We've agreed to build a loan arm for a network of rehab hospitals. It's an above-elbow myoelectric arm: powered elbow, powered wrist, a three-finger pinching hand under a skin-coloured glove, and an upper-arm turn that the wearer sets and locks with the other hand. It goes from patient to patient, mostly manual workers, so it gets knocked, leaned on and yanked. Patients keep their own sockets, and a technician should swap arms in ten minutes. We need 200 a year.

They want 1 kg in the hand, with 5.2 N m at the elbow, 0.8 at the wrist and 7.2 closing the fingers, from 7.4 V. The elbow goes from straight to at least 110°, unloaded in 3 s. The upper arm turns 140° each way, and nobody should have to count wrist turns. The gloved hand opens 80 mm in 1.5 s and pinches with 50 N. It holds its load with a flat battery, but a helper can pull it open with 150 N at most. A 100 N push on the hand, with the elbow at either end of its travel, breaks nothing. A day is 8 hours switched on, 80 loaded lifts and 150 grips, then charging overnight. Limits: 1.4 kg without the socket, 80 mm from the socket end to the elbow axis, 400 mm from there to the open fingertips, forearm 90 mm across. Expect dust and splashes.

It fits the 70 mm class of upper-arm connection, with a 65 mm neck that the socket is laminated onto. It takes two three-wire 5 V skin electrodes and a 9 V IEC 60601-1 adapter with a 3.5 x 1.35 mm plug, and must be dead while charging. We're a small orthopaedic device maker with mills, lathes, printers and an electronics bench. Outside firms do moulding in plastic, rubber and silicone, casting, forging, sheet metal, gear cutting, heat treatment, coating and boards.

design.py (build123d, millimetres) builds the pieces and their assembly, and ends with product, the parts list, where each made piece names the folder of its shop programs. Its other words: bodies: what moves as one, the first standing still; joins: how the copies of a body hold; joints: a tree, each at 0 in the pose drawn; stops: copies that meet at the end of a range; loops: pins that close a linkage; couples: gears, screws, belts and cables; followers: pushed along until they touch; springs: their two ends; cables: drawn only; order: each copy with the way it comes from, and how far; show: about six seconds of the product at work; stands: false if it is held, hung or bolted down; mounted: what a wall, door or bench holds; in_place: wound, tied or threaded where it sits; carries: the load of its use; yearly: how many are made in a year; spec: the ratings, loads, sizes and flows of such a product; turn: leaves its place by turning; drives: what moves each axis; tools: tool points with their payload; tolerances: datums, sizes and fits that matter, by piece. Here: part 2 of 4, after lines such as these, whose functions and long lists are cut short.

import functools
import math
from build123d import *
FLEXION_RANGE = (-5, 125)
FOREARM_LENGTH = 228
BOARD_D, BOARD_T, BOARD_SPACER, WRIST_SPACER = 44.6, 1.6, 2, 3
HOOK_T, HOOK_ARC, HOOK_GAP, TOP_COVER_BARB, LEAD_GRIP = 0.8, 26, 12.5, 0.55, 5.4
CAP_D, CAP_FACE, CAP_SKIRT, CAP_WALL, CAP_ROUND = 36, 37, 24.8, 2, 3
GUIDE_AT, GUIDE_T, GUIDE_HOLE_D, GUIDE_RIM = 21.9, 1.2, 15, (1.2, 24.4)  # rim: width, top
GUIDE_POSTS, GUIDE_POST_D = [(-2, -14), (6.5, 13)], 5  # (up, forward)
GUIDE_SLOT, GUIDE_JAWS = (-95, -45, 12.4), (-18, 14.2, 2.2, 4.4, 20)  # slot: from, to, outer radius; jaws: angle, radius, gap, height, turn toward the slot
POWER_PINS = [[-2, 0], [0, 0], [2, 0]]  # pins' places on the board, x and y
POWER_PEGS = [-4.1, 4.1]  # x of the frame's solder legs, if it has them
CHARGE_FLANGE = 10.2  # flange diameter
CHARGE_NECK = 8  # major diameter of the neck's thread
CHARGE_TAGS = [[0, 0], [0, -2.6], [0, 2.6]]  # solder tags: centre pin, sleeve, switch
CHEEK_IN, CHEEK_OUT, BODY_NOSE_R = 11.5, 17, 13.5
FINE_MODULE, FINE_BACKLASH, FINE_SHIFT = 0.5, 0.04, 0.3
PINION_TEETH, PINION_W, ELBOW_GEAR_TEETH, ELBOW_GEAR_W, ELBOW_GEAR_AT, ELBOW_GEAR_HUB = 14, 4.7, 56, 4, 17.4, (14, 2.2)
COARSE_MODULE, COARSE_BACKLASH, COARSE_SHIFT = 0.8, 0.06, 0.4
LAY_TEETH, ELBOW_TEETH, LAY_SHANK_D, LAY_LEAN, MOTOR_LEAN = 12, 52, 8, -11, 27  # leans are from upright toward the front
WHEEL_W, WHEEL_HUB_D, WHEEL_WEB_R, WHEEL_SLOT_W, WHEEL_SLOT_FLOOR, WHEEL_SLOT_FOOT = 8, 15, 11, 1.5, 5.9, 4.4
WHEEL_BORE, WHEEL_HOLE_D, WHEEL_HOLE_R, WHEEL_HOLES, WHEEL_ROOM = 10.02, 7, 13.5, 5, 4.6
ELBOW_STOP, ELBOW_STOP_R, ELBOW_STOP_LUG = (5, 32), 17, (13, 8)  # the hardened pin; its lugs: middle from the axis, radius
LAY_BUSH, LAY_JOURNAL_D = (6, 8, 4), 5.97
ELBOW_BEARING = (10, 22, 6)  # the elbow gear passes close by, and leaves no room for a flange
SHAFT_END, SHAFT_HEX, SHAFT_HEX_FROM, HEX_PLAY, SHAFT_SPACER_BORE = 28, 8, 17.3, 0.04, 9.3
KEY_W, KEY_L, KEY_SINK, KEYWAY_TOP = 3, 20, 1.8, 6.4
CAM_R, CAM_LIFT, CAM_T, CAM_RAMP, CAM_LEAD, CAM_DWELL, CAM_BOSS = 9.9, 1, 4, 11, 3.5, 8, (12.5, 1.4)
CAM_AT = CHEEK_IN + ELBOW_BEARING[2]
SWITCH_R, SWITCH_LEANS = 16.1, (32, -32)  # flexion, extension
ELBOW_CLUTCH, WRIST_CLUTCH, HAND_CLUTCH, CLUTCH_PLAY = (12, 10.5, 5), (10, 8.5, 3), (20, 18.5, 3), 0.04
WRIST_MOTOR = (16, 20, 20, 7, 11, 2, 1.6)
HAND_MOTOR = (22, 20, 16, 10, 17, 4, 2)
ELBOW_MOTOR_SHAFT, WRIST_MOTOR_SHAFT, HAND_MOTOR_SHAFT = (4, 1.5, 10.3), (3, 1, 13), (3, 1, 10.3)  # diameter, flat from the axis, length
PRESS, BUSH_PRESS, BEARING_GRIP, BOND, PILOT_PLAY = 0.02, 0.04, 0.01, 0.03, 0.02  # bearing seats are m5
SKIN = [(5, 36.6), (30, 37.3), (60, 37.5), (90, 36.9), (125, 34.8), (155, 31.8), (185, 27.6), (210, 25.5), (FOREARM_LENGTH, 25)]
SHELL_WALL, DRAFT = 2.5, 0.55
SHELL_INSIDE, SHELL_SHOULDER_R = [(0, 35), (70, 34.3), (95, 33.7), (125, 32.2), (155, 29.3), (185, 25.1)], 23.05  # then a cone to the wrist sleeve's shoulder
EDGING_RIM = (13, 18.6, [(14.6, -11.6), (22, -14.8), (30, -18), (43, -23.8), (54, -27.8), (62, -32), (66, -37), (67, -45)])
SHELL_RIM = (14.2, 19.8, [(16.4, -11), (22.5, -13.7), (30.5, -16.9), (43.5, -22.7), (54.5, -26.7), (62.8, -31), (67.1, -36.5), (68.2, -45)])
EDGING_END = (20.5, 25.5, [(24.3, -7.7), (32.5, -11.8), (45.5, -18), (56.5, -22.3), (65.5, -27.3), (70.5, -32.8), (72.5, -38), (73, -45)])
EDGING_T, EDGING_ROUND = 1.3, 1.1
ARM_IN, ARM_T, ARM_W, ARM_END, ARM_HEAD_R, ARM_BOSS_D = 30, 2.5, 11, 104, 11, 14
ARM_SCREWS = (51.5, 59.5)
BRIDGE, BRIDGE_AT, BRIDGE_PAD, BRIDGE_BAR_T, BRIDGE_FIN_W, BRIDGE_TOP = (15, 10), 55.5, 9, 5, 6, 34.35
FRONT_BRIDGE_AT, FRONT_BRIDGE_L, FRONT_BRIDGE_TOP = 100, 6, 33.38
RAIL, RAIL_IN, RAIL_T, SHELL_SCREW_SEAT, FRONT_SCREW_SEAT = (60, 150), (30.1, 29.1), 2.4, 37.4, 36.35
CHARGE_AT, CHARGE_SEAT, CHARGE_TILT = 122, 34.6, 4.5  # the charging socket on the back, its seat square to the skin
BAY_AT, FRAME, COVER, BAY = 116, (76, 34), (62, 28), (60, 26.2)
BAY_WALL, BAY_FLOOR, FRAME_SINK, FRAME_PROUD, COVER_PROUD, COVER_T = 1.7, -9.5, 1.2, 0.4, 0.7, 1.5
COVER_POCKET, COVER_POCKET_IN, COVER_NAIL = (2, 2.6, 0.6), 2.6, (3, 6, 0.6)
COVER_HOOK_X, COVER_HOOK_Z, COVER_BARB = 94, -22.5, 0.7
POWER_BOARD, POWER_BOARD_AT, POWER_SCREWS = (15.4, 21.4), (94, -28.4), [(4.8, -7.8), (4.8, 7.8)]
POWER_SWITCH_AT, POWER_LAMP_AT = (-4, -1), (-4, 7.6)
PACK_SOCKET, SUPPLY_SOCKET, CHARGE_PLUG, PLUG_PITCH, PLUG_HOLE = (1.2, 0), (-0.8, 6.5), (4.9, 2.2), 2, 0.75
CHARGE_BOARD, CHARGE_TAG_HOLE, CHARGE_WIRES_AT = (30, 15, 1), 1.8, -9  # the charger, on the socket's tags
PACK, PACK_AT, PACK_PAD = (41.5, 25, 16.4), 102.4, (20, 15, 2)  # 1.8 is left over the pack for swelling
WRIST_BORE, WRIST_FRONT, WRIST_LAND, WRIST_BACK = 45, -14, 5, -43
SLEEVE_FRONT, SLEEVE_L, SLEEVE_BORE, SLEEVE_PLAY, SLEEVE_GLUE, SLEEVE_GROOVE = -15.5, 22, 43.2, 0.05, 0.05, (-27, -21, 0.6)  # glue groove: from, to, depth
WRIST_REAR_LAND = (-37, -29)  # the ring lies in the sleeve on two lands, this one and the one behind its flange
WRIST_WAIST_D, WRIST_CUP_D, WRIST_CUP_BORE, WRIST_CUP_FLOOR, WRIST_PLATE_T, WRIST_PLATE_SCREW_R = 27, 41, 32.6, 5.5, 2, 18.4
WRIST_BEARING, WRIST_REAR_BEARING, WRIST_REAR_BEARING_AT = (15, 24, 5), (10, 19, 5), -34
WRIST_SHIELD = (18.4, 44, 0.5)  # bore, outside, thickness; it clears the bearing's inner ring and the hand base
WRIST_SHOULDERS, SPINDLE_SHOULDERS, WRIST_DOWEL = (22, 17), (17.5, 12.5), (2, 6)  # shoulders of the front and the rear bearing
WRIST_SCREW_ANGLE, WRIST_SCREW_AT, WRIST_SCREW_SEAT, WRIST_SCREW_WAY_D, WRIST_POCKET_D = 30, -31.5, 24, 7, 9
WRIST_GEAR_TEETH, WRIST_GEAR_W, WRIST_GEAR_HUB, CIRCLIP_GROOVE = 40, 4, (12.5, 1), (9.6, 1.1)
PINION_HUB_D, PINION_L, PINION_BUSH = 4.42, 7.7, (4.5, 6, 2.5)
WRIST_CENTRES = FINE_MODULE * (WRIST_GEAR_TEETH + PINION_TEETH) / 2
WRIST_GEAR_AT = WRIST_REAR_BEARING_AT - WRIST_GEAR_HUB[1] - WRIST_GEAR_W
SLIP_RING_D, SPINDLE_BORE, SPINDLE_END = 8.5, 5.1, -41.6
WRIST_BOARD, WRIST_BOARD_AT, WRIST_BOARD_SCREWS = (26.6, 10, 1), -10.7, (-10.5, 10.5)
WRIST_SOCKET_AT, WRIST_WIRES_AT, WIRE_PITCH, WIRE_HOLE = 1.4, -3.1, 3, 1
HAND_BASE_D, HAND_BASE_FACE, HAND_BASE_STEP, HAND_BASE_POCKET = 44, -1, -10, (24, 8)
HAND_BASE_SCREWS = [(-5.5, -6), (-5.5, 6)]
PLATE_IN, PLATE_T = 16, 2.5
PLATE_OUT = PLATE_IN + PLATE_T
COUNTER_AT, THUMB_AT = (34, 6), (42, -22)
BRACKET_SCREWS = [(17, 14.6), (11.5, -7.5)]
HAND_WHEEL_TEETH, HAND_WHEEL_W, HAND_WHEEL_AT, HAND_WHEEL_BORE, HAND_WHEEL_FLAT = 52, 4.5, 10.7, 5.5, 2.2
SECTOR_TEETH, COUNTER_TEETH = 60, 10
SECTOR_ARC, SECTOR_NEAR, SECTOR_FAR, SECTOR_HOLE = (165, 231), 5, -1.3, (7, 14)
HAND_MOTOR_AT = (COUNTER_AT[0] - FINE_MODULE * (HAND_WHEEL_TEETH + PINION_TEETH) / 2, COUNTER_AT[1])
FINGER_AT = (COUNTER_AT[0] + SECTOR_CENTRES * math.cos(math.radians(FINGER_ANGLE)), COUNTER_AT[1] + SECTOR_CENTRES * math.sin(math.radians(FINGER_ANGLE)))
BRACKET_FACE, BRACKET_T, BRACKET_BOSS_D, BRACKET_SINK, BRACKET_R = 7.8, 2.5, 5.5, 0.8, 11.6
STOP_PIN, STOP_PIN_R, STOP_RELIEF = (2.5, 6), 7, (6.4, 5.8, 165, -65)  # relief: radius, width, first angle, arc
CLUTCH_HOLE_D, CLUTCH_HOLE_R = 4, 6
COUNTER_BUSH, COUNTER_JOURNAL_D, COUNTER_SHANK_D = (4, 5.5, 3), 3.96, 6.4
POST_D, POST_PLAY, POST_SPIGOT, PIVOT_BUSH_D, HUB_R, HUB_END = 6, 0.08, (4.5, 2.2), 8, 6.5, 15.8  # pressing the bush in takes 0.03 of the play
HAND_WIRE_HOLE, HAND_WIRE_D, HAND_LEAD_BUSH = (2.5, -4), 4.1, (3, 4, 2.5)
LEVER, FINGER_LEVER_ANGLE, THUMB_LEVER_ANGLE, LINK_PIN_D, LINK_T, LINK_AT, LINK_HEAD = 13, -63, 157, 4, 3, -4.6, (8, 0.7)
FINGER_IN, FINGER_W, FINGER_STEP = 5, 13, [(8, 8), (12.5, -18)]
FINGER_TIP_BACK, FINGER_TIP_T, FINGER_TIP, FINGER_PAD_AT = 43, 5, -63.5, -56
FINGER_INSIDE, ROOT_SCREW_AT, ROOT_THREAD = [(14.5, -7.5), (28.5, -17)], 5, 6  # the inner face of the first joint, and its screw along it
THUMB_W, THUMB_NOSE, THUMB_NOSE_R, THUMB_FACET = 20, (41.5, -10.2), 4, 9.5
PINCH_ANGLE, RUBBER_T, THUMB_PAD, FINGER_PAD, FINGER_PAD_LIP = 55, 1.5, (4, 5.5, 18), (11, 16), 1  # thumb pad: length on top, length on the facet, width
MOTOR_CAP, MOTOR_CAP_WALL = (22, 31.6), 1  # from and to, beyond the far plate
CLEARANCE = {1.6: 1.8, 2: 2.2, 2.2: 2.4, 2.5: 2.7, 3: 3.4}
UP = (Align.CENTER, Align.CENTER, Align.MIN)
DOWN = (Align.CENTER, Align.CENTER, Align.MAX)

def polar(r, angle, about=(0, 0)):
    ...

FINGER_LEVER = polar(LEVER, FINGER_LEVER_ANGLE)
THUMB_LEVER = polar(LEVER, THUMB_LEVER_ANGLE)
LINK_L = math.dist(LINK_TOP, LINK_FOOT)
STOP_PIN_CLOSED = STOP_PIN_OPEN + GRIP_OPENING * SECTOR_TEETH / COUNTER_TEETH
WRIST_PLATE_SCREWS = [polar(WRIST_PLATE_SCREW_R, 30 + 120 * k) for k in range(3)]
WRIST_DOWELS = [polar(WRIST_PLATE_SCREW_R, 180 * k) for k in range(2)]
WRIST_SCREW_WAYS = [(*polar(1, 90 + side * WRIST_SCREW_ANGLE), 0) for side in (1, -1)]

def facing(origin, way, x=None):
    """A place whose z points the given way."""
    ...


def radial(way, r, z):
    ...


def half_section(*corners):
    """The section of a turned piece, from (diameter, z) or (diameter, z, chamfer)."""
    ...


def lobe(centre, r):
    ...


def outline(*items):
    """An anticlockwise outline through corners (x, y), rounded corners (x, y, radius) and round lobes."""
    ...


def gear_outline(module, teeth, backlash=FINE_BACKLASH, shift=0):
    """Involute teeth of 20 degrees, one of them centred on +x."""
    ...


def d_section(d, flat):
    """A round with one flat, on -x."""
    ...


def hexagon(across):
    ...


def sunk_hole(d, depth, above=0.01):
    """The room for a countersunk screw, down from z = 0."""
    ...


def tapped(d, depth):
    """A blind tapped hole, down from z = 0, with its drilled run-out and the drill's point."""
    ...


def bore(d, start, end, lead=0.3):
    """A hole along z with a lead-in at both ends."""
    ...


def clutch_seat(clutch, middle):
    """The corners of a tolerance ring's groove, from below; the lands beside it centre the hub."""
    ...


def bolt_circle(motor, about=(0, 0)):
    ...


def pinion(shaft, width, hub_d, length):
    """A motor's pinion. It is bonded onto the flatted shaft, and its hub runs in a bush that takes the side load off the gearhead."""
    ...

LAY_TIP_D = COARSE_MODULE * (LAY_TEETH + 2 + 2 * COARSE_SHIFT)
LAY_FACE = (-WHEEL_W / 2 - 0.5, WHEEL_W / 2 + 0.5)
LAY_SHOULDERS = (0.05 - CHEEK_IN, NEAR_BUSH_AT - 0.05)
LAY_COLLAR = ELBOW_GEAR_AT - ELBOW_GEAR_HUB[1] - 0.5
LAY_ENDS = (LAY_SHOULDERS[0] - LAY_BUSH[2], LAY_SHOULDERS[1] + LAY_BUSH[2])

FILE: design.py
ELBOW_CLUTCH_AT = ELBOW_GEAR_AT + (ELBOW_GEAR_W - ELBOW_GEAR_HUB[1]) / 2


def layshaft_blank():
    (far, near), land = LAY_SHOULDERS, ELBOW_CLUTCH[0] - CLUTCH_PLAY
    return half_section((0, LAY_ENDS[0]), (LAY_JOURNAL_D, LAY_ENDS[0], 0.3), (LAY_JOURNAL_D, far), (LAY_SHANK_D, far), (LAY_SHANK_D, LAY_FACE[0]), (LAY_TIP_D, LAY_FACE[0]), (LAY_TIP_D, LAY_FACE[1]),
                        (LAY_SHANK_D, LAY_FACE[1]), (LAY_SHANK_D, LAY_COLLAR), (land, LAY_COLLAR), *clutch_seat(ELBOW_CLUTCH, ELBOW_CLUTCH_AT), (land, near, 0.3), (LAY_JOURNAL_D, near),
                        (LAY_JOURNAL_D, LAY_ENDS[1], 0.3), (0, LAY_ENDS[1]))


def make_layshaft():
    with BuildPart() as shaft:
        revolve(layshaft_blank(), Axis.Z)
        Cylinder(LAY_TIP_D, LAY_FACE[1] - LAY_FACE[0], mode=Mode.SUBTRACT)
        extrude(gear_outline(COARSE_MODULE, LAY_TEETH, COARSE_BACKLASH, COARSE_SHIFT), LAY_FACE[1], both=True)
    return shaft.part


# The sector's two ends meet the stop pin at full extension and full flexion
STOP_HALF = math.degrees(math.asin(ELBOW_STOP[0] / 2 / ELBOW_STOP_R))
WHEEL_GAP = (LAY_LEAN + FLEXION_RANGE[0] - STOP_HALF, LAY_LEAN + FLEXION_RANGE[1] + STOP_HALF)
WHEEL_HOLES_AT = [polar(WHEEL_HOLE_R, sum(WHEEL_GAP) / 2 + 180 + 40 * (k - (WHEEL_HOLES - 1) / 2)) for k in range(WHEEL_HOLES)]


def wheel_gap():
    first, last = WHEEL_GAP
    with BuildSketch() as gap:
        add(outline((0, 0), polar(40, first), polar(60, (first + last) / 2), polar(40, last)))
        Circle(WHEEL_WEB_R, mode=Mode.SUBTRACT)
        fillet(gap.vertices().sort_by_distance((0, 0, 0))[:2], 3.2)
    return gap.sketch.face()


def make_elbow_sector():
    end = CHEEK_IN - 0.02
    with BuildPart() as wheel:
        with BuildSketch():
            add(gear_outline(COARSE_MODULE, ELBOW_TEETH, COARSE_BACKLASH, -COARSE_SHIFT))
            add(wheel_gap(), mode=Mode.SUBTRACT)
            with Locations(*WHEEL_HOLES_AT):
                Circle(WHEEL_HOLE_D / 2, mode=Mode.SUBTRACT)
        extrude(amount=WHEEL_W / 2, both=True)
        revolve(half_section((0, -end), (WHEEL_HUB_D, -end, 1), (WHEEL_HUB_D, end, 1), (0, end)), Axis.Z)
        add(bore(WHEEL_BORE, -end, end), mode=Mode.SUBTRACT)
        with Locations((KEYWAY_TOP / 2, 0, 0)):
            Box(KEYWAY_TOP, KEY_W, 30, mode=Mode.SUBTRACT)
        for side in (1, -1):
            with BuildSketch(Plane.XY.offset(side * WHEEL_SLOT_FOOT)):
                with Locations((-WHEEL_SLOT_FLOOR - 3, 0)):
                    SlotOverall(6, WHEEL_SLOT_W)  # takes the balance spring's inner end
            extrude(amount=side * 10, mode=Mode.SUBTRACT)
    return wheel.part


def elbow_shaft_blank():
    journal = ELBOW_BEARING[0] + BEARING_GRIP
    return half_section((0, -SHAFT_END), (journal, -SHAFT_END, 1.1), (journal, SHAFT_END, 1.1), (0, SHAFT_END))


def make_elbow_shaft():
    with BuildPart() as shaft:
        revolve(elbow_shaft_blank(), Axis.Z)
        for side in (1, -1):
            with BuildSketch(Plane.XY.offset(side * SHAFT_HEX_FROM)):
                Circle(8)
                add(hexagon(SHAFT_HEX - HEX_PLAY), mode=Mode.SUBTRACT)
            extrude(amount=side * (SHAFT_END - SHAFT_HEX_FROM + 1), mode=Mode.SUBTRACT)
            with Locations(facing((0, 0, side * SHAFT_END), (0, 0, side))):
                add(tapped(3, 8), mode=Mode.SUBTRACT)
        with BuildSketch(Plane.YZ.offset(ELBOW_BEARING[0] / 2 - KEY_SINK)):
            SlotOverall(KEY_L, KEY_W, rotation=90)  # DIN 6885 A
        extrude(amount=3, mode=Mode.SUBTRACT)
    return shaft.part


def cam_outline():
    """Each lobe is full at one end of the elbow's travel, and trips its switch about 8 degrees before; seen from the far side."""
    top, edges = CAM_R + CAM_LIFT, []
    flexed, extended = [180 - end - lean for end, lean in zip(FLEXION_RANGE[::-1], SWITCH_LEANS)]
    lobes = [(flexed - CAM_DWELL, flexed + CAM_LEAD), (extended - CAM_LEAD, extended + CAM_DWELL)]
    for (start, end), after in zip(lobes, (lobes[1][0], lobes[0][0] + 360)):
        a, b, c, d, e = polar(CAM_R, start - CAM_RAMP), polar(top, start), polar(top, end), polar(CAM_R, end + CAM_RAMP), polar(CAM_R, after - CAM_RAMP)
        edges += [Edge.make_line(a, b), Edge.make_three_point_arc(b, polar(top, (start + end) / 2), c), Edge.make_line(c, d), Edge.make_three_point_arc(d, polar(CAM_R, (end + after) / 2), e)]
    return Face(Wire(edges))


def make_limit_cam():
    with BuildPart() as cam:
        extrude(cam_outline().moved(Pos(0, 0, CAM_BOSS[1])), CAM_T - CAM_BOSS[1], dir=(0, 0, 1))
        Cylinder(CAM_BOSS[0] / 2, CAM_BOSS[1], align=UP)  # bears on the inner ring only
        extrude(hexagon(SHAFT_HEX), CAM_T, dir=(0, 0, 1), mode=Mode.SUBTRACT)
    return cam.part


def make_shaft_spacer():
    return make_sleeve(SHAFT_SPACER_BORE, CAM_BOSS[0], CAM_T)


def make_harness_guide():
    """The floor of the harness's clock spring, x upward. The three twin leads are pressed between its jaws, two cores abreast and three high, rise through its slot, and lie in free turns round the hinge arm's boss."""
    top, (rim, rim_top), (first, last, slot_r), (angle, jaw_r, gap, high, turn) = GUIDE_AT + GUIDE_T, GUIDE_RIM, GUIDE_SLOT, GUIDE_JAWS
    with BuildPart() as guide:
        with BuildSketch(Plane.XY.offset(GUIDE_AT)) as floor:
            Circle(CAP_D / 2)
            Circle(GUIDE_HOLE_D / 2, mode=Mode.SUBTRACT)
            SlotArc(CenterArc((0, 0), slot_r - 3.5, 90 - last, last - first, mode=Mode.PRIVATE), 7, mode=Mode.SUBTRACT)
            fillet(floor.vertices().filter_by(lambda v: math.hypot(v.X, v.Y) < GUIDE_HOLE_D / 2 + 0.001).sort_by_distance(polar(slot_r, 90 - (first + last) / 2))[:2], 2)
        extrude(amount=GUIDE_T)
        fillet([edge for face in guide.faces().filter_by(Plane.XY) for edge in face.inner_wires().edges()], 0.5)  # no edge rubs the leads
        revolve(half_section((CAP_D - 2 * rim, top), (CAP_D, top), (CAP_D, rim_top), (CAP_D - 2 * rim, rim_top)), Axis.Z)
        with BuildSketch(Plane.XY.offset(GUIDE_AT)):
            with Locations(Rot(0, 0, 90 - angle) * Pos(jaw_r, 0) * Rot(0, 0, turn)), GridLocations(gap + 1.6, 0, 2, 1):
                SlotOverall(4, 1.6, rotation=90)
        extrude(amount=-high)
        with Locations(*[(*place, GUIDE_AT) for place in GUIDE_POSTS]):
            Cylinder(GUIDE_POST_D / 2, GUIDE_AT - CHEEK_OUT, align=DOWN)
        with Locations(*[(*place, top) for place in GUIDE_POSTS]):
            add(sunk_hole(2, top - CHEEK_OUT), mode=Mode.SUBTRACT)
    return guide.part


def make_hinge_arm():
    foot, root = CAM_AT + CAM_T, ARM_W / 2 + drafted(ARM_END - 15)
    with BuildPart() as arm:
        side = outline((ARM_END, -ARM_W / 2, 2), (ARM_END, ARM_W / 2, 2), (15, root, 8), lobe((0, 0), ARM_HEAD_R), (15, -root, 8))
        extrude(side.moved(Pos(0, 0, ARM_IN)), ARM_T, dir=(0, 0, 1))
        with Locations((0, 0, foot)):
            Cylinder(ARM_BOSS_D / 2, ARM_IN - foot, align=UP)
        extrude(hexagon(SHAFT_HEX), 40, dir=(0, 0, 1), mode=Mode.SUBTRACT)
        with Locations(*[(x, 0, ARM_IN + ARM_T) for x in (*ARM_SCREWS, FRONT_BRIDGE_AT)]):
            add(sunk_hole(2.5, ARM_T), mode=Mode.SUBTRACT)
    return arm.part


def bridge_outline(top):
    """An inverted T across the forearm: the arms are screwed to its ends, the shell to its top."""
    end, bar, fin, pad = BRIDGE[1] / 2, BRIDGE_BAR_T / 2, BRIDGE_FIN_W / 2, ARM_IN - BRIDGE_PAD
    right = [(pad - 5, -bar, 6), (pad, -end, 2), (ARM_IN, -end), (ARM_IN, end), (pad, end, 2), (pad - 5, bar, 6), (fin, bar, 6), (fin, 40)]
    with BuildSketch() as side:
        add(outline(*right, *[(-y, *rest) for y, *rest in reversed(right)]))
        Circle(top, mode=Mode.INTERSECT)
    return side.sketch.face()


def bridge(length, top, screws):
    with BuildPart() as tee:
        extrude(Plane.YZ * bridge_outline(top), length / 2, both=True)
        with Locations(*[(x, 0, top) for x in screws]):
            add(tapped(3, 8), mode=Mode.SUBTRACT)
        with Locations(*[facing((x, side * ARM_IN, 0), (0, side, 0)) for x in screws for side in (1, -1)]):
            add(tapped(2.5, 6.4), mode=Mode.SUBTRACT)
    return tee.part


def make_bridge():
    return bridge(BRIDGE[0], BRIDGE_TOP, [x - BRIDGE_AT for x in ARM_SCREWS])


def make_front_bridge():
    return bridge(FRONT_BRIDGE_L, FRONT_BRIDGE_TOP, [0])


def make_side_cap():
    with BuildPart() as cap:
        with Locations((0, 0, CAP_SKIRT)):
            Cylinder(CAP_D / 2, CAP_FACE - CAP_SKIRT, align=UP)
        fillet(cap.edges().group_by(Axis.Z)[-1], CAP_ROUND)
        inside = CAP_D - 2 * CAP_WALL
        revolve(half_section((0, CAP_SKIRT), (inside, CAP_SKIRT), (inside, CAP_FACE - CAP_WALL, 1), (ARM_BOSS_D, CAP_FACE - CAP_WALL), (ARM_BOSS_D, ARM_IN + ARM_T), (0, ARM_IN + ARM_T)), Axis.Z, mode=Mode.SUBTRACT)
        with Locations((CAP_D / 2, 0, ARM_IN + ARM_T + 0.2)):
            Box(10, ARM_W + 2.4, 10, align=DOWN, mode=Mode.SUBTRACT)  # the hinge arm leaves here
        with Locations((0, 0, CAP_FACE)):
            add(sunk_hole(3, 6), mode=Mode.SUBTRACT)
    return cap.part


# Forearm


@functools.cache
def skin(offset=0):
    """The forearm's solid, grown by the offset."""
    points = [(x, r + offset) for x, r in SKIN]
    rim = Wire([Edge.make_spline(points), *Wire.make_polygon([points[-1], (FOREARM_LENGTH, 0), (SKIN[0][0], 0), points[0]], close=False).edges()])
    return Solid.revolve(Face(rim), 360, Axis.X)


@functools.cache
def _beyond(back, r, edge):
    top, corner = (back, math.sqrt(r * r - back * back)), edge[0]
    rest = Wire.make_polygon([edge[-1], (250, edge[-1][1]), (250, 45), (back, 45), top], close=False)
    side = Face(Wire([Edge.make_three_point_arc(top, (r, 0), corner), Edge.make_spline(list(edge)), *rest.edges()]))
    return Solid.extrude(Plane.XZ.offset(-45) * side, (0, -90, 0))


def beyond(rim):
    """All that lies on the hand's side of a rim of the elbow cut-out."""
    return _beyond(rim[0], rim[1], tuple(rim[2]))


def bay_prism(size, r, top=0, grow=0):
    """A rounded prism that stands on the inner face of the forearm, over the battery bay."""
    x, y = size[0] / 2 + grow, size[1] / 2 + grow
    plan = outline((x, -y, r), (x, y, r), (-x, y, r), (-x, -y, r))
    return Solid.extrude(plan.moved(Pos(BAY_AT, 0, top)), (0, 0, -45))


SHELL_SEAT = FOREARM_LENGTH + SLEEVE_FRONT
SHELL_SCREWS = [*(Pos(x, 0, SHELL_SCREW_SEAT) for x in ARM_SCREWS), Pos(FRONT_BRIDGE_AT, 0, FRONT_SCREW_SEAT)]
WRIST_SCREWS = [Pos(FOREARM_LENGTH, 0, 0) * Plane.YZ.location * radial(way, WRIST_SCREW_SEAT, WRIST_SCREW_AT) for way in WRIST_SCREW_WAYS]
CHARGE_PLACE = Pos(CHARGE_AT, 0, CHARGE_SEAT) * Rot(0, CHARGE_TILT, 0)


def drafted(length):
    return length * math.tan(math.radians(DRAFT))


def shell_room():
    """The inside of the shell from the elbow to the wrist sleeve's shoulder, less the rails that take the hinge arms."""
    with BuildPart() as room:
        with BuildSketch():
            with BuildLine():
                Polyline(SHELL_INSIDE[0], (0, 0), (SHELL_SEAT, 0), (SHELL_SEAT, SHELL_SHOULDER_R), SHELL_INSIDE[-1])
                Line(*SHELL_INSIDE[:2])
                Spline(*SHELL_INSIDE[1:], tangents=[Vector(SHELL_INSIDE[1]) - Vector(SHELL_INSIDE[0]), Vector(SHELL_SEAT, SHELL_SHOULDER_R) - Vector(SHELL_INSIDE[-1])])
            make_face()
        revolve(axis=Axis.X)
        for y in (1, -1):
            for z in (1, -1):
                ends = []
                for x, face in zip(RAIL, RAIL_IN):
                    near, far = ARM_W / 2 + 0.1 + drafted(ARM_END - x), ARM_W / 2 + 0.1 + RAIL_T - drafted(ARM_END - x)
                    ends.append(Wire.make_polygon([(x, y * face, z * near), (x, y * 36, z * near), (x, y * 36, z * far), (x, y * face, z * far)]))
                add(Solid.make_loft(ends, ruled=True), mode=Mode.SUBTRACT)
    return room.part


def wrist_bore():
    mouth = WRIST_BORE / 2 + drafted(FOREARM_LENGTH - SHELL_SEAT)
    return Solid.revolve(outline((SHELL_SEAT, 0), (FOREARM_LENGTH, 0), (FOREARM_LENGTH, mouth + 0.4), (FOREARM_LENGTH - 0.4, mouth), (SHELL_SEAT, WRIST_BORE / 2)), 360, Axis.X)


def shell_outside():
    """The skin up to the elbow cut-out, with the rebate and opening for the battery frame."""
    with BuildPart() as outside:
        add(skin())
        fillet(outside.edges().group_by(Axis.X)[-1].sort_by(SortBy.LENGTH)[-1], 0.8)
        add(beyond(SHELL_RIM), mode=Mode.INTERSECT)
        add(bay_prism(FRAME, 3.2, grow=0.2) - skin(-FRAME_SINK), mode=Mode.SUBTRACT)
        add(bay_prism(BAY, 2.2, grow=BAY_WALL + 0.9), mode=Mode.SUBTRACT)
    return outside.part


def make_forearm_shell():
    with BuildPart() as shell:
        add(shell_outside())
        add(shell_room(), mode=Mode.SUBTRACT)
        add(wrist_bore(), mode=Mode.SUBTRACT)
        with Locations(*SHELL_SCREWS):
            add(sunk_hole(3, 4, above=2), mode=Mode.SUBTRACT)
        with Locations(*WRIST_SCREWS):
            Cylinder(WRIST_SCREW_WAY_D / 2, 8, mode=Mode.SUBTRACT)  # the heads pass through, and bear on the sleeve
        with Locations(CHARGE_PLACE):
            Cylinder(CHARGE_NECK / 2 + 0.05, 10, mode=Mode.SUBTRACT)
            Cylinder(CHARGE_FLANGE / 2 + 0.4, 5, align=UP, mode=Mode.SUBTRACT)
    return shell.part


def edging_outside():
    with BuildPart() as bead:
        add(skin(EDGING_T))
        add(beyond(EDGING_RIM), mode=Mode.INTERSECT)
        add(beyond(EDGING_END), mode=Mode.SUBTRACT)
        fillet(bead.faces().filter_by(GeomType.REVOLUTION).edges(), EDGING_ROUND)
    return bead.part


def make_edging():
    with BuildPart() as edging:
        add(edging_outside())
        add(skin(-SHELL_WALL), mode=Mode.SUBTRACT)
        add(skin(0.03) & beyond(SHELL_RIM), mode=Mode.SUBTRACT)  # the shell's rim lies in this rebate
    return edging.part


def cover_hooks():
    """Where the cover's three hooks meet the bay's walls: z points out through the wall, y toward the cover."""
    return [facing((COVER_HOOK_X, side * BAY[1] / 2, COVER_HOOK_Z), (0, side, 0), (side, 0, 0)) for side in (1, -1)] + [facing((BAY_AT + BAY[0] / 2, 0, COVER_HOOK_Z), (1, 0, 0), (0, -1, 0))]


def make_battery_frame():
    with BuildPart() as frame:
        add(bay_prism(FRAME, 3) - skin(0.05 - FRAME_SINK))
        add(bay_prism(BAY, 2, BAY_FLOOR + 1.5, BAY_WALL + 0.7))
        add(skin(FRAME_PROUD), mode=Mode.INTERSECT)
        add(bay_prism(BAY, 0.8, BAY_FLOOR), mode=Mode.SUBTRACT)
        add(bay_prism(COVER, 0.8, grow=0.25) - skin(COVER_PROUD - COVER_T - 0.02), mode=Mode.SUBTRACT)
        with BuildPart(mode=Mode.PRIVATE) as notch:
            with BuildSketch():
                with Locations((BAY_AT + COVER[0] / 2 + 3.4, 0)):
                    SlotOverall(20, 3.6, rotation=90)  # finger recess in front of the cover
            extrude(amount=-45)
            add(skin(-0.3), mode=Mode.SUBTRACT)
        add(notch.part, mode=Mode.SUBTRACT)
        with Locations(*cover_hooks()):
            Box(9, 2.4, 8, mode=Mode.SUBTRACT)
        with Locations(*[(PACK_AT - 1.1, side * (BAY[1] / 2 - 1.2), BAY_FLOOR) for side in (1, -1)]):
            Box(1.2, 2.4, 12, align=DOWN)  # stops for the pack
        with Locations(*[(POWER_BOARD_AT[0] + x, y, POWER_BOARD_AT[1]) for x, y in POWER_SCREWS]):
            Cylinder(2.4, BAY_FLOOR - POWER_BOARD_AT[1], align=UP)
            Cylinder(0.85, 9, align=UP, mode=Mode.SUBTRACT)
        with Locations((BAY_AT - BAY[0] / 2 + 0.6, 0, POWER_BOARD_AT[1])):
            Box(1.2, 16, 2, align=UP)  # ledge under the board
        with Locations((POWER_BOARD_AT[0] + 1, 0, BAY_FLOOR)):
            Cylinder(5, 6, mode=Mode.SUBTRACT)  # the plugs of supply and charging socket go through
    return frame.part

def make_battery_cover():
    hook = Face(Wire.make_polygon([(-4, y, z) for y, z in [(-1.1, -0.2 - HOOK_T), (-1.1, -0.2), (0.5, COVER_BARB), (0.75, COVER_BARB), (1.27, -0.2), (16, -0.2), (16, -0.2 - 2 * HOOK_T)]]))
    with BuildPart() as hooks:
        with Locations(*cover_hooks()):
            add(Solid.extrude(hook, (8, 0, 0)))  # tapered; a 60 degree ramp holds, and lets go when the cover is prised
        add(skin(0), mode=Mode.INTERSECT)
    with BuildPart() as cover:
        add(skin(COVER_PROUD) - skin(COVER_PROUD - COVER_T))
        add(bay_prism(COVER, 0.8), mode=Mode.INTERSECT)
        add(hooks.part)
        corners = [(BAY_AT + COVER[0] / 2 - COVER_POCKET_IN, side * (COVER[1] / 2 - COVER_POCKET_IN), -25) for side in (1, -1)]
        with BuildPart(mode=Mode.PRIVATE) as pockets:
            with Locations(*corners):
                Box(*COVER_POCKET[:2], 20, align=DOWN)  # blind, so that no tool reaches the cells
            add(skin(COVER_PROUD - COVER_POCKET[2]), mode=Mode.SUBTRACT)
        with BuildPart(mode=Mode.PRIVATE) as nail:
            with BuildSketch(Plane.XY.offset(-25)):
                with Locations((BAY_AT + COVER[0] / 2, 0)):
                    Ellipse(*COVER_NAIL[:2])  # nail recess
            extrude(amount=-20)
            add(skin(COVER_PROUD - COVER_NAIL[2]), mode=Mode.SUBTRACT)
        add([pockets.part, nail.part], mode=Mode.SUBTRACT)
        with BuildPart(mode=Mode.PRIVATE) as relief:
            with Locations((POWER_BOARD_AT[0] + PACK_SOCKET[0] + 3.5, PACK_SOCKET[1], POWER_BOARD_AT[1])):
                Box(11, 8, 12, align=DOWN)  # room over the pack's plug
            add(skin(COVER_PROUD - 1), mode=Mode.INTERSECT)
        add(relief.part, mode=Mode.SUBTRACT)
        with BuildSketch(Plane.XY.offset(-25)):
            with Locations((POWER_BOARD_AT[0] + POWER_SWITCH_AT[0], -POWER_SWITCH_AT[1])):
                RectangleRounded(4, 8, 1.2)
            with Locations((POWER_BOARD_AT[0] + POWER_LAMP_AT[0], -POWER_LAMP_AT[1])):
                Circle(1.7)
        extrude(amount=-20, mode=Mode.SUBTRACT)
    return cover.part


SWITCH_PINS = [*((0.9, x) for x, _ in POWER_PINS), *((1.5, x) for x in POWER_PEGS)]  # hole, place along the switch


def make_power_board():
    with BuildPart() as board:
        with BuildSketch():
            RectangleRounded(*POWER_BOARD, 1)
            with Locations(*POWER_SCREWS):
                Circle(CLEARANCE[2.2] / 2, mode=Mode.SUBTRACT)
            for hole, y in SWITCH_PINS:
                with Locations((POWER_SWITCH_AT[0], POWER_SWITCH_AT[1] + y)):
                    Circle(hole / 2, mode=Mode.SUBTRACT)
            with Locations(PACK_SOCKET, SUPPLY_SOCKET), GridLocations(0, PLUG_PITCH, 1, 2):
                Circle(PLUG_HOLE / 2, mode=Mode.SUBTRACT)
        extrude(amount=BOARD_T)
    return board.part


def make_charge_board():
    with BuildPart() as board:
        with BuildSketch():
            RectangleRounded(*CHARGE_BOARD[:2], 1)
            with Locations(*[(x, -y) for x, y in CHARGE_TAGS]):
                Circle(CHARGE_TAG_HOLE / 2, mode=Mode.SUBTRACT)
            with Locations((CHARGE_WIRES_AT, 0)), GridLocations(0, WIRE_PITCH, 1, 3):
                Circle(WIRE_HOLE / 2, mode=Mode.SUBTRACT)
        extrude(amount=CHARGE_BOARD[2])
    return board.part


# Wrist


def sleeve_d(z):
    """The sleeve's outside follows the shell's cone, less the glue."""
    (x, r), back = SHELL_INSIDE[-1], SLEEVE_FRONT - z
    return 2 * (SHELL_SHOULDER_R - SLEEVE_GLUE + back * (r - SHELL_SHOULDER_R) / (SHELL_SEAT - x))


def wrist_sleeve_blank():
    back, (low, high, deep) = SLEEVE_FRONT - SLEEVE_L, SLEEVE_GROOVE
    floor = round(sleeve_d(high) - 2 * deep, 1)
    return half_section((SLEEVE_BORE, back), (sleeve_d(back), back), (sleeve_d(low), low), (floor, low), (floor, high), (sleeve_d(high), high), (sleeve_d(SLEEVE_FRONT), SLEEVE_FRONT), (SLEEVE_BORE, SLEEVE_FRONT, 0.3))


def make_wrist_sleeve():
    """Bonded into the shell all round, behind a shoulder. It takes the hand's bending from the wrist ring's two lands; the screws only keep the ring from turning and coming out."""
    with BuildPart() as sleeve:
        revolve(wrist_sleeve_blank(), Axis.Z)
        with Locations(*[radial(way, WRIST_SCREW_SEAT, WRIST_SCREW_AT) for way in WRIST_SCREW_WAYS]):
            add(sunk_hole(3, 4, above=2), mode=Mode.SUBTRACT)
    return sleeve.part


def wrist_ring_blank():
    flange, land, seat, rear, cup = WRIST_BORE - 0.4, SLEEVE_BORE - SLEEVE_PLAY, WRIST_BEARING[1], WRIST_REAR_BEARING[1], WRIST_REAR_BEARING_AT
    front, floor, shoulder, (low, high) = WRIST_FRONT - WRIST_BEARING[2], cup + WRIST_CUP_FLOOR, cup + WRIST_REAR_BEARING[2], WRIST_REAR_LAND
    return half_section((WRIST_CUP_BORE, WRIST_BACK), (WRIST_CUP_D, WRIST_BACK), (land, low), (land, high), (WRIST_CUP_D, high), (WRIST_CUP_D, floor), (WRIST_WAIST_D, floor),
                        (WRIST_WAIST_D, WRIST_FRONT - WRIST_LAND), (land, WRIST_FRONT - WRIST_LAND), (land, SLEEVE_FRONT), (flange, SLEEVE_FRONT), (flange, WRIST_FRONT, 0.3), (seat, WRIST_FRONT, 0.3),
                        (seat, front), (WRIST_SHOULDERS[0], front), (WRIST_SHOULDERS[0], shoulder + 2), (WRIST_SHOULDERS[1], shoulder + 2), (WRIST_SHOULDERS[1], shoulder), (rear, shoulder), (rear, cup, 0.3),
                        (WRIST_CUP_BORE, cup))


def make_wrist_ring():
    with BuildPart() as ring:
        revolve(wrist_ring_blank(), Axis.Z)
        with Locations((0, WRIST_CENTRES, WRIST_BACK)):
            Cylinder(WRIST_POCKET_D / 2, WRIST_REAR_BEARING_AT - WRIST_BACK, align=UP, mode=Mode.SUBTRACT)  # room for the pinion
        with Locations((0, WRIST_CENTRES, WRIST_REAR_BEARING_AT)):
            Cylinder(PINION_BUSH[1] / 2, PINION_BUSH[2] + 1, align=UP, mode=Mode.SUBTRACT)
        with Locations(*[(x, y, WRIST_BACK) for x, y in WRIST_DOWELS]):
            Cylinder((WRIST_DOWEL[0] + BOND) / 2, WRIST_DOWEL[1], align=UP, mode=Mode.SUBTRACT)
        with Locations(*[facing((x, y, WRIST_BACK), (0, 0, -1)) for x, y in WRIST_PLATE_SCREWS]):
            add(tapped(2, 4), mode=Mode.SUBTRACT)
        with Locations(*[radial(way, SLEEVE_BORE / 2, WRIST_SCREW_AT) for way in WRIST_SCREW_WAYS]):
            Cylinder(1.5, 7, align=DOWN, mode=Mode.SUBTRACT)  # M3
    return ring.part


def make_wrist_shield():
    """Keeps splashes from the front bearing, and rubs on nothing. It goes onto the hand base before the bearing, and is glued to the wrist ring's face."""
    return make_sleeve(*WRIST_SHIELD)


def make_wrist_plate():
    with BuildPart() as plate:
        with BuildSketch():
            Circle(WRIST_CUP_D / 2 + 0.5)
            Circle(SLIP_RING_D / 2 + 0.05, mode=Mode.SUBTRACT)
            with Locations((0, WRIST_CENTRES)):
                Circle((WRIST_MOTOR[3] + PILOT_PLAY) / 2, mode=Mode.SUBTRACT)
            with Locations(*bolt_circle(WRIST_MOTOR, (0, WRIST_CENTRES))):
                Circle(CLEARANCE[1.6] / 2, mode=Mode.SUBTRACT)
            with Locations(*WRIST_PLATE_SCREWS):
                Circle(CLEARANCE[2] / 2, mode=Mode.SUBTRACT)
            with Locations(*WRIST_DOWELS):
                Circle(WRIST_DOWEL[0] / 2 + 0.01, mode=Mode.SUBTRACT)  # the dowels set the gears' centre distance
            with Locations(*[(x, WRIST_BOARD_AT) for x in WRIST_BOARD_SCREWS]):
                Circle(1, mode=Mode.SUBTRACT)  # M2
        extrude(amount=WRIST_PLATE_T)
    return plate.part


def make_wrist_board():
    """Carries the socket at which wrist and hand are unplugged from the arm."""
    with BuildPart() as board:
        with BuildSketch():
            RectangleRounded(*WRIST_BOARD[:2], 2)
            with Locations(*[(x, 0) for x in WRIST_BOARD_SCREWS]):
                Circle(CLEARANCE[2] / 2, mode=Mode.SUBTRACT)
            for y, pitch, hole in ((WRIST_SOCKET_AT, PLUG_PITCH, PLUG_HOLE), (WRIST_WIRES_AT, WIRE_PITCH, WIRE_HOLE)):
                with Locations((0, y)), GridLocations(pitch, 0, 4, 1):
                    Circle(hole / 2, mode=Mode.SUBTRACT)
        extrude(amount=WRIST_BOARD[2])
    return board.part


def make_wrist_gear():
    with BuildPart() as gear:
        extrude(gear_outline(FINE_MODULE, WRIST_GEAR_TEETH, shift=-FINE_SHIFT), WRIST_GEAR_W, dir=(0, 0, 1))
        with Locations((0, 0, WRIST_GEAR_W)):
            Cylinder(WRIST_GEAR_HUB[0] / 2, WRIST_GEAR_HUB[1], align=UP)
        add(bore(WRIST_CLUTCH[0], 0, WRIST_GEAR_W + WRIST_GEAR_HUB[1]), mode=Mode.SUBTRACT)
    return gear.part


def make_motor_pinion():
    return pinion(HAND_MOTOR_SHAFT, PINION_W, PINION_HUB_D, PINION_L)


def make_pinion_bush():
    """It is bonded into its seat, so its thin wall keeps the reamed bore; the hub has 0.08 of play in it."""
    inside, seat, length = PINION_BUSH
    with BuildPart() as bush:
        revolve(half_section((inside, 0, 0.2), (seat - BOND, 0), (seat - BOND, length, 0.2), (inside, length)), Axis.Z)
    return bush.part


# Hand


WRIST_CLUTCH_AT = (WRIST_GEAR_AT + WRIST_REAR_BEARING_AT) / 2


def hand_base_blank():
    journal, rear, land = WRIST_BEARING[0] + BEARING_GRIP, WRIST_REAR_BEARING[0] + BEARING_GRIP, WRIST_CLUTCH[0] - CLUTCH_PLAY
    back, floor, groove = WRIST_FRONT + 1, HAND_BASE_FACE - HAND_BASE_POCKET[1], WRIST_GEAR_AT - CIRCLIP_GROOVE[1]
    shoulder, step = WRIST_REAR_BEARING_AT + WRIST_REAR_BEARING[2], WRIST_FRONT - WRIST_BEARING[2] - 0.5
    return half_section((SPINDLE_BORE, SPINDLE_END), (land, SPINDLE_END, 0.3), (land, groove), (CIRCLIP_GROOVE[0], groove), (CIRCLIP_GROOVE[0], WRIST_GEAR_AT), (land, WRIST_GEAR_AT),
                        *clutch_seat(WRIST_CLUTCH, WRIST_CLUTCH_AT), (land, WRIST_REAR_BEARING_AT), (rear, WRIST_REAR_BEARING_AT + 0.2), (rear, shoulder), (SPINDLE_SHOULDERS[1], shoulder),
                        (SPINDLE_SHOULDERS[1], step), (journal, step, 0.3), (journal, WRIST_FRONT), (SPINDLE_SHOULDERS[0], WRIST_FRONT), (SPINDLE_SHOULDERS[0], back), (HAND_BASE_D, back, 0.5),
                        (HAND_BASE_D, HAND_BASE_FACE, 0.8), (HAND_BASE_POCKET[0], HAND_BASE_FACE, 0.5), (HAND_BASE_POCKET[0], floor), (SPINDLE_BORE, floor))


def make_hand_base():
    with BuildPart() as base:
        revolve(hand_base_blank(), Axis.Z)
        with Locations(*[(side * (PLATE_IN + 5), 0, HAND_BASE_STEP) for side in (1, -1)]):
            Box(10, HAND_BASE_D, 12, align=UP, mode=Mode.SUBTRACT)  # seats of the side plates
        with Locations(*[(0, y, z) for z, y in HAND_BASE_SCREWS]):
            Cylinder(1.25, HAND_BASE_D, rotation=(0, 90, 0), mode=Mode.SUBTRACT)  # M2.5
    return base.part


def side_plate(back, near):
    """A Y-shaped hand plate, z = 0 on its inner face; back: its edge over the motor."""
    side = 1 if near else -1
    with BuildPart() as plate:
        edge = outline((HAND_BASE_STEP, -11, 1), (33.5, -11, 4), lobe(THUMB_AT, 6), (44.3, -5, 15), (48.9, 9.5, 20), lobe(FINGER_AT, 5.3), (43, 21.4, 3.5), (38, 22.3, 6), *back, (HAND_BASE_STEP, 11, 1))
        extrude(edge, PLATE_T, dir=(0, 0, side))
        with Locations(FINGER_AT, THUMB_AT):
            Hole(POST_SPIGOT[0] / 2)
        with Locations(COUNTER_AT):
            Hole(COUNTER_BUSH[1] / 2)
        with Locations(*[facing((x, y, side * PLATE_T), (0, 0, side)) for x, y in HAND_BASE_SCREWS]):
            add(sunk_hole(2.5, PLATE_T), mode=Mode.SUBTRACT)
    return plate.part


def make_near_plate():
    with BuildPart() as plate:
        add(side_plate([(29, 19.5, 20), (15.5, 18.8, 5), (6, 11, 6)], near=True))
        with Locations(HAND_MOTOR_AT):
            Hole(PINION_BUSH[1] / 2)
        with Locations(*BRACKET_SCREWS):
            Hole(CLEARANCE[2.5] / 2)
            Cylinder(BRACKET_BOSS_D / 2, BRACKET_SINK, align=UP, mode=Mode.SUBTRACT)  # locates the drive bracket
    return plate.part


def make_far_plate():
    with BuildPart() as plate:
        add(side_plate([lobe(HAND_MOTOR_AT, HAND_MOTOR[0] / 2 + 3.3), (3.5, 11, 3.5)], near=False))
        with Locations(HAND_MOTOR_AT):
            Hole(HAND_MOTOR[0] / 2 + 0.2)  # the motor's can lies in it
        with Locations(HAND_WIRE_HOLE):
            Hole(HAND_WIRE_D / 2)
    return plate.part


def make_drive_bracket():
    top = BRACKET_FACE + BRACKET_T
    high = PLATE_IN + BRACKET_SINK - top
    with BuildPart() as bracket:
        edge = outline(lobe(HAND_MOTOR_AT, BRACKET_R), lobe(BRACKET_SCREWS[1], BRACKET_BOSS_D / 2 + 0.4))
        extrude(edge.moved(Pos(0, 0, BRACKET_FACE)), BRACKET_T, dir=(0, 0, 1))
        with BuildSketch(Plane.XY.offset(BRACKET_FACE)):
            SlotArc(Edge.make_three_point_arc(*[polar(STOP_RELIEF[0], STOP_RELIEF[2] + part * STOP_RELIEF[3], COUNTER_AT) for part in (0, 0.5, 1)]), STOP_RELIEF[1])  # the stop pin lies here with the hand closed
        extrude(amount=BRACKET_T, mode=Mode.SUBTRACT)
        with Locations(*[(x, y, top) for x, y in BRACKET_SCREWS]):
            add(Solid.revolve(half_section((0, 0), (BRACKET_BOSS_D - 0.03, 0), (BRACKET_BOSS_D - 0.03, high, 0.3), (0, high)), 360, Axis.Z))
            Hole(1.25)  # M2.5
        with Locations((*HAND_MOTOR_AT, top)):
            Hole((HAND_MOTOR[3] + PILOT_PLAY) / 2)
        with Locations(*[(x, y, top) for x, y in bolt_circle(HAND_MOTOR, HAND_MOTOR_AT)]):
            add(sunk_hole(2, BRACKET_T), mode=Mode.SUBTRACT)
    return bracket.part


def make_motor_cap():
    """Covers the hand motor's terminals"""
    (foot, top), bore = MOTOR_CAP, HAND_MOTOR[0] + 0.1
    with BuildPart() as cap:
        with Locations((0, 0, foot)):
            Cylinder(bore / 2 + MOTOR_CAP_WALL, top - foot, align=UP)
        fillet(cap.edges().group_by(Axis.Z)[-1], 3)
        revolve(half_section((0, foot), (bore, foot), (bore, top - MOTOR_CAP_WALL, 1.8), (0, top - MOTOR_CAP_WALL)), Axis.Z, mode=Mode.SUBTRACT)
        with Locations((-bore / 2, 0, top - MOTOR_CAP_WALL)):
            Box(5, 2.6, top - foot, align=DOWN, mode=Mode.SUBTRACT)  # the lead goes in here
    return cap.part


COUNTER_TIP_D = 10.1  # the tips are turned short, so the hardened teeth keep a land
COUNTER_FACE = (SECTOR_FAR, SECTOR_NEAR - 0.3)


def countershaft_blank():
    journal, seat, end, step = COUNTER_JOURNAL_D, HAND_WHEEL_BORE - 0.03, PLATE_OUT - 0.1, PLATE_OUT - COUNTER_BUSH[2] - 0.1
    return half_section((0, -end), (journal, -end, 0.3), (journal, -step), (seat, -step), (seat, COUNTER_FACE[0]), (COUNTER_TIP_D, COUNTER_FACE[0]), (COUNTER_TIP_D, COUNTER_FACE[1]), (COUNTER_SHANK_D, COUNTER_FACE[1]),
                        (COUNTER_SHANK_D, HAND_WHEEL_AT), (seat, HAND_WHEEL_AT), (seat, step), (journal, step), (journal, end, 0.3), (0, end))


def make_countershaft():
    with BuildPart() as shaft:
        revolve(countershaft_blank(), Axis.Z)
        with Locations((0, 0, COUNTER_FACE[0])):
            Cylinder(COUNTER_TIP_D, COUNTER_FACE[1] - COUNTER_FACE[0], align=UP, mode=Mode.SUBTRACT)
        with BuildSketch(Plane.XY.offset(COUNTER_FACE[0])):
            add(gear_outline(COARSE_MODULE, COUNTER_TEETH, COARSE_BACKLASH, COARSE_SHIFT))
            Circle(COUNTER_TIP_D / 2, mode=Mode.INTERSECT)
        extrude(amount=COUNTER_FACE[1] - COUNTER_FACE[0])
        with Locations((-HAND_WHEEL_FLAT + 0.015 - 2, 0, HAND_WHEEL_AT)):
            Box(4, 8, 10, align=UP, mode=Mode.SUBTRACT)  # drives the clutch hub
    return shaft.part


def clutch_hub_places():
    """The stop pin's place, then those of the five lightening holes."""
    return [polar(CLUTCH_HOLE_R if k else STOP_PIN_R, STOP_PIN_CLOSED - COUNTER_TURN + 60 * k) for k in range(6)]


def clutch_hub_blank():
    land = HAND_CLUTCH[0] - CLUTCH_PLAY
    return half_section((0, 0), (land, 0), *clutch_seat(HAND_CLUTCH, HAND_WHEEL_W / 2), (land, HAND_WHEEL_W), (0, HAND_WHEEL_W))


def make_clutch_hub():
    """The hand wheel slips on it, so the fingers can be pulled open without power; it keeps its place to the sector, and carries the stop pin."""
    pin, *holes = clutch_hub_places()
    with BuildPart() as hub:
        revolve(clutch_hub_blank(), Axis.Z)
        extrude(d_section(HAND_WHEEL_BORE, HAND_WHEEL_FLAT), 5, both=True, mode=Mode.SUBTRACT)
        with Locations(pin):
            Hole((STOP_PIN[0] - PRESS) / 2)
        with Locations(*holes):
            Hole(CLUTCH_HOLE_D / 2)
    return hub.part


def make_hand_wheel():
    with BuildPart() as wheel:
        extrude(gear_outline(FINE_MODULE, HAND_WHEEL_TEETH, shift=-FINE_SHIFT), HAND_WHEEL_W, dir=(0, 0, 1))
        add(bore(HAND_CLUTCH[0], 0, HAND_WHEEL_W), mode=Mode.SUBTRACT)
    return wheel.part


SECTOR_TIP_R = COARSE_MODULE * (SECTOR_TEETH / 2 + 1 - COARSE_SHIFT)
SECTOR_HOLE_AT = polar(SECTOR_HOLE[1], sum(SECTOR_ARC) / 2 + 8)


def sector_blank():
    with BuildSketch() as blank:
        add(outline(lobe((0, 0), HUB_R), polar(SECTOR_TIP_R - 3, SECTOR_ARC[0]), polar(40, SECTOR_ARC[0]), polar(40, SECTOR_ARC[1]), (*polar(SECTOR_TIP_R - 5, SECTOR_ARC[1]), 6), lobe(FINGER_LEVER, 4.5)))
        Circle(SECTOR_TIP_R, mode=Mode.INTERSECT)
    return blank.sketch.face()


def make_finger_sector():
    with BuildPart() as sector:
        with BuildSketch(Plane.XY.offset(SECTOR_FAR)):
            add(sector_blank())
            add(gear_outline(COARSE_MODULE, SECTOR_TEETH, COARSE_BACKLASH, -COARSE_SHIFT), mode=Mode.INTERSECT)
        extrude(amount=SECTOR_NEAR - SECTOR_FAR)
        with Locations((0, 0, -FINGER_IN)):
            Cylinder(HUB_R - 0.5, FINGER_IN + SECTOR_FAR, align=UP)  # keeps room for the link
        add(bore(PIVOT_BUSH_D, -FINGER_IN, SECTOR_NEAR), mode=Mode.SUBTRACT)
        with Locations(FINGER_LEVER):
            add(bore(LINK_PIN_D - PRESS, SECTOR_FAR, SECTOR_NEAR), mode=Mode.SUBTRACT)
        with Locations(SECTOR_HOLE_AT):
            Hole(SECTOR_HOLE[0] / 2)
    return sector.part


def finger_outline():
    back, inside = FINGER_TIP_BACK, FINGER_TIP_BACK - FINGER_TIP_T
    return outline(lobe((0, 0), HUB_R), lobe(FINGER_LEVER, 4.5), (*FINGER_INSIDE[0], 3.5), (*FINGER_INSIDE[1], 22), (inside, -42, 30), (inside, FINGER_TIP, 2.4), (back, FINGER_TIP, 2.4), (back, -40, 4),
                   (32.5, -11.5, 4), (9, 4.5, 4))


def root_screw(side):
    """The place of the screw in a finger's inner face."""
    way = (Vector(FINGER_INSIDE[1]) - Vector(FINGER_INSIDE[0])).normalized()
    return facing(Vector(*FINGER_INSIDE[0], side * (FINGER_IN + FINGER_W / 2)) + way * ROOT_SCREW_AT, (way.Y, -way.X, 0))


def finger(side):
    with BuildPart() as digit:
        extrude(finger_outline().moved(Pos(0, 0, side * FINGER_IN)), FINGER_W, dir=(0, 0, side))
        root = outline(FINGER_STEP[1], FINGER_STEP[0], (-10, FINGER_STEP[0][1]), (-10, FINGER_STEP[1][1]))
        extrude(root.moved(Pos(0, 0, side * HUB_END)), 5, dir=(0, 0, side), mode=Mode.SUBTRACT)  # the root goes between the plates
        faces = sorted((side * FINGER_IN, side * HUB_END))
        add(bore(PIVOT_BUSH_D, *faces), mode=Mode.SUBTRACT)
        with Locations(FINGER_LEVER):
            add(bore(LINK_PIN_D + BOND, *faces), mode=Mode.SUBTRACT)  # the pin slides in and clocks the finger before the bush grips
        with Locations(root_screw(side)):
            add(tapped(3, ROOT_THREAD), mode=Mode.SUBTRACT)
        with Locations((FINGER_TIP_BACK, FINGER_PAD_AT, side * (FINGER_IN + FINGER_W / 2))):
            Cylinder(CLEARANCE[2.5] / 2, 3 * FINGER_TIP_T, rotation=(0, 90, 0), mode=Mode.SUBTRACT)
    return digit.part


def make_index_finger():
    return finger(1)


def make_middle_finger():
    return finger(-1)


def thumb_outline():
    return outline(lobe(THUMB_LEVER, 5), lobe((0, 0), HUB_R), (15.5, -10.8, 20), (31.5, -16.3, 6), (*polar(THUMB_FACET, -PINCH_ANGLE, THUMB_NOSE), 0.9), (*THUMB_NOSE, THUMB_NOSE_R),
                   (31.5, THUMB_NOSE[1], 14), (20.5, -4, 20), (9.5, 5.5, 4), (2, 7.2, 6), (-5, 7.4, 8))


def make_thumb():
    with BuildPart() as thumb:
        extrude(thumb_outline(), THUMB_W / 2, both=True)
        tail = outline((-20, -8), (-HUB_R - 1.2, -8), (-HUB_R - 1.2, 2.5, 4), (-1, 12), (-20, 12))
        extrude(tail.moved(Pos(0, 0, SECTOR_FAR)), THUMB_W, dir=(0, 0, -1), mode=Mode.SUBTRACT)  # room for the link
        Cylinder(HUB_R - 0.5, 2 * HUB_END)
        Hole(PIVOT_BUSH_D / 2)
        with Locations(THUMB_LEVER):
            Hole(LINK_PIN_D / 2)
        with Locations((*THUMB_LEVER, THUMB_W / 2)):
            Cylinder(LINK_HEAD[0] / 2 + 0.1, LINK_HEAD[1], align=DOWN, mode=Mode.SUBTRACT)  # the pin's head lies flush, and passes under the hand wheel
    return thumb.part


def make_pivot_bush():
    outside = PIVOT_BUSH_D + BUSH_PRESS
    with BuildPart() as bush:
        revolve(half_section((POST_D, -HUB_END), (outside, -HUB_END, 0.3), (outside, HUB_END, 0.3), (POST_D, HUB_END)), Axis.Z)
    return bush.part


def make_pivot_post():
    d, spigot, end = POST_D - POST_PLAY, POST_SPIGOT[0] - 0.03, PLATE_IN + POST_SPIGOT[1]
    with BuildPart() as post:
        revolve(half_section((0, -end), (spigot, -end, 0.3), (spigot, -PLATE_IN), (d, -PLATE_IN, 0.2), (d, PLATE_IN, 0.2), (spigot, PLATE_IN), (spigot, end, 0.3), (0, end)), Axis.Z)
        with Locations(facing((0, 0, end), (0, 0, 1)), facing((0, 0, -end), (0, 0, -1))):
            add(tapped(3, 6.6), mode=Mode.SUBTRACT)
    return post.part


def make_link():
    with BuildPart() as link:
        with BuildSketch():
            with Locations((LINK_L / 2, 0)):
                Rectangle(LINK_L, 5.5)
            with Locations((0, 0), (LINK_L, 0)):
                Circle(4.4)
                Circle(LINK_PIN_D / 2 + 0.025, mode=Mode.SUBTRACT)
        extrude(amount=LINK_T)
    return link.part


LINK_CLIP_AT = LINK_AT - 0.8


def make_link_pin():
    d, head = LINK_PIN_D - 0.02, THUMB_W / 2 - LINK_HEAD[1]
    with BuildPart() as pin:
        revolve(half_section((0, LINK_CLIP_AT - 1.2), (d, LINK_CLIP_AT - 1.2, 0.3), (d, LINK_CLIP_AT), (3.2, LINK_CLIP_AT), (3.2, LINK_CLIP_AT + 0.65), (d, LINK_CLIP_AT + 0.65), (d, head),
                             (LINK_HEAD[0], head), (LINK_HEAD[0], THUMB_W / 2, 0.2), (0, THUMB_W / 2)), Axis.Z)
    return pin.part


NOSE_TANGENT = THUMB_NOSE_R * math.tan(math.radians(PINCH_ANGLE / 2))
# The near end of the finger pad's slanted face, from the fingers' pivot; closed, the two rubbers lie 0.05 apart
PAD_FACE = polar(2 * RUBBER_T + 0.05, 90 - PINCH_ANGLE, polar(NOSE_TANGENT + THUMB_PAD[1] / 2 - FINGER_PAD[0] / 2 - 0.5, -PINCH_ANGLE, [t + n - f for t, n, f in zip(THUMB_AT, THUMB_NOSE, FINGER_AT)]))


def finger_pad_outline():
    inside, end = FINGER_TIP_BACK - FINGER_TIP_T, polar(FINGER_PAD[0], -PINCH_ANGLE, PAD_FACE)
    return outline(PAD_FACE, end, (inside + FINGER_PAD_LIP, end[1]), (inside + FINGER_PAD_LIP, PAD_FACE[1] + 4), (inside - 1, PAD_FACE[1] + 4))


def make_finger_pad():
    inside = FINGER_TIP_BACK - FINGER_TIP_T
    with BuildPart() as pad:
        extrude(finger_pad_outline(), FINGER_PAD[1] / 2, both=True)
        with Locations((inside, FINGER_PAD_AT, 0)):
            Box(5, 30, FINGER_W + 0.1, align=(Align.MIN, Align.CENTER, Align.CENTER), mode=Mode.SUBTRACT)  # the lips keep it from turning
            Cylinder(1.25, 30, rotation=(0, 90, 0), mode=Mode.SUBTRACT)  # M2.5
    return pad.part


def make_pad_facing():
    with BuildPart() as rubber:
        with BuildSketch():
            RectangleRounded(*FINGER_PAD, 1)
        extrude(amount=RUBBER_T)
    return rubber.part


def make_thumb_pad():
    """A strip that lies on top of the thumb, and round its nose on the facet."""
    top, facet, wide = THUMB_PAD
    with BuildPart() as pad:
        with BuildSketch():
            with BuildLine():
                for r in (THUMB_NOSE_R, THUMB_NOSE_R + RUBBER_T):
                    bend = CenterArc((0, -THUMB_NOSE_R), r, 90, -PINCH_ANGLE)
                    Line((-top, r - THUMB_NOSE_R), bend @ 0)
                    tip = PolarLine(bend @ 1, facet, -PINCH_ANGLE)
                Line((-top, 0), (-top, RUBBER_T))
                PolarLine(tip @ 1, RUBBER_T, 270 - PINCH_ANGLE)
            make_face()
        extrude(amount=wide / 2, both=True)
    return pad.part


# Glove


def eased(rows, count):
    """So many rows at even steps, on curves that pass through the given ones."""
    steps = [math.dist(a, b) for a, b in zip(rows, rows[1:])]
    rates = [[(v - u) / step for u, v in zip(a, b)] for a, b, step in zip(rows, rows[1:], steps)]
    slopes = [rates[0], *([(p * k + q * h) / (h + k) for p, q in zip(a, b)] for a, b, h, k in zip(rates, rates[1:], steps, steps[1:])), rates[-1]]
    for n in range(count):
        run, k = n * sum(steps) / (count - 1), 0
        while k < len(steps) - 1 and run > steps[k]:
            run, k = run - steps[k], k + 1
        t = run / steps[k]
        yield [(1 - t) ** 2 * ((1 + 2 * t) * a + run * p) + t * t * ((3 - 2 * t) * b + (run - steps[k]) * q) for a, b, p, q in zip(rows[k], rows[k + 1], slopes[k], slopes[k + 1])]


def digit_planes(rows):
    """A plane square to the digit at each of its rows."""
    spots = [Vector(*row[:3]) for row in rows]
    heads = [(b - a).normalized() for a, b in zip(spots, spots[1:])]
    ways = [(a + b).normalized() for a, b in zip([heads[0], *heads], [*heads, heads[-1]])]
    return [Plane(origin=spot, x_dir=Vector(1, 0, 0) - way * way.X, z_dir=way) for spot, way in zip(spots, ways)]


def oval(plane, half_x, half_y, fullness):
    bulge = lambda v: math.copysign(abs(v) ** (2 / fullness), v)
    points = [plane.from_local_coords((half_x * bulge(x), half_y * bulge(y))) for x, y in (polar(1, 90 + 30 * k) for k in range(12))]
    return Wire([Edge.make_spline(points, periodic=True, parameters=list(range(13)))])
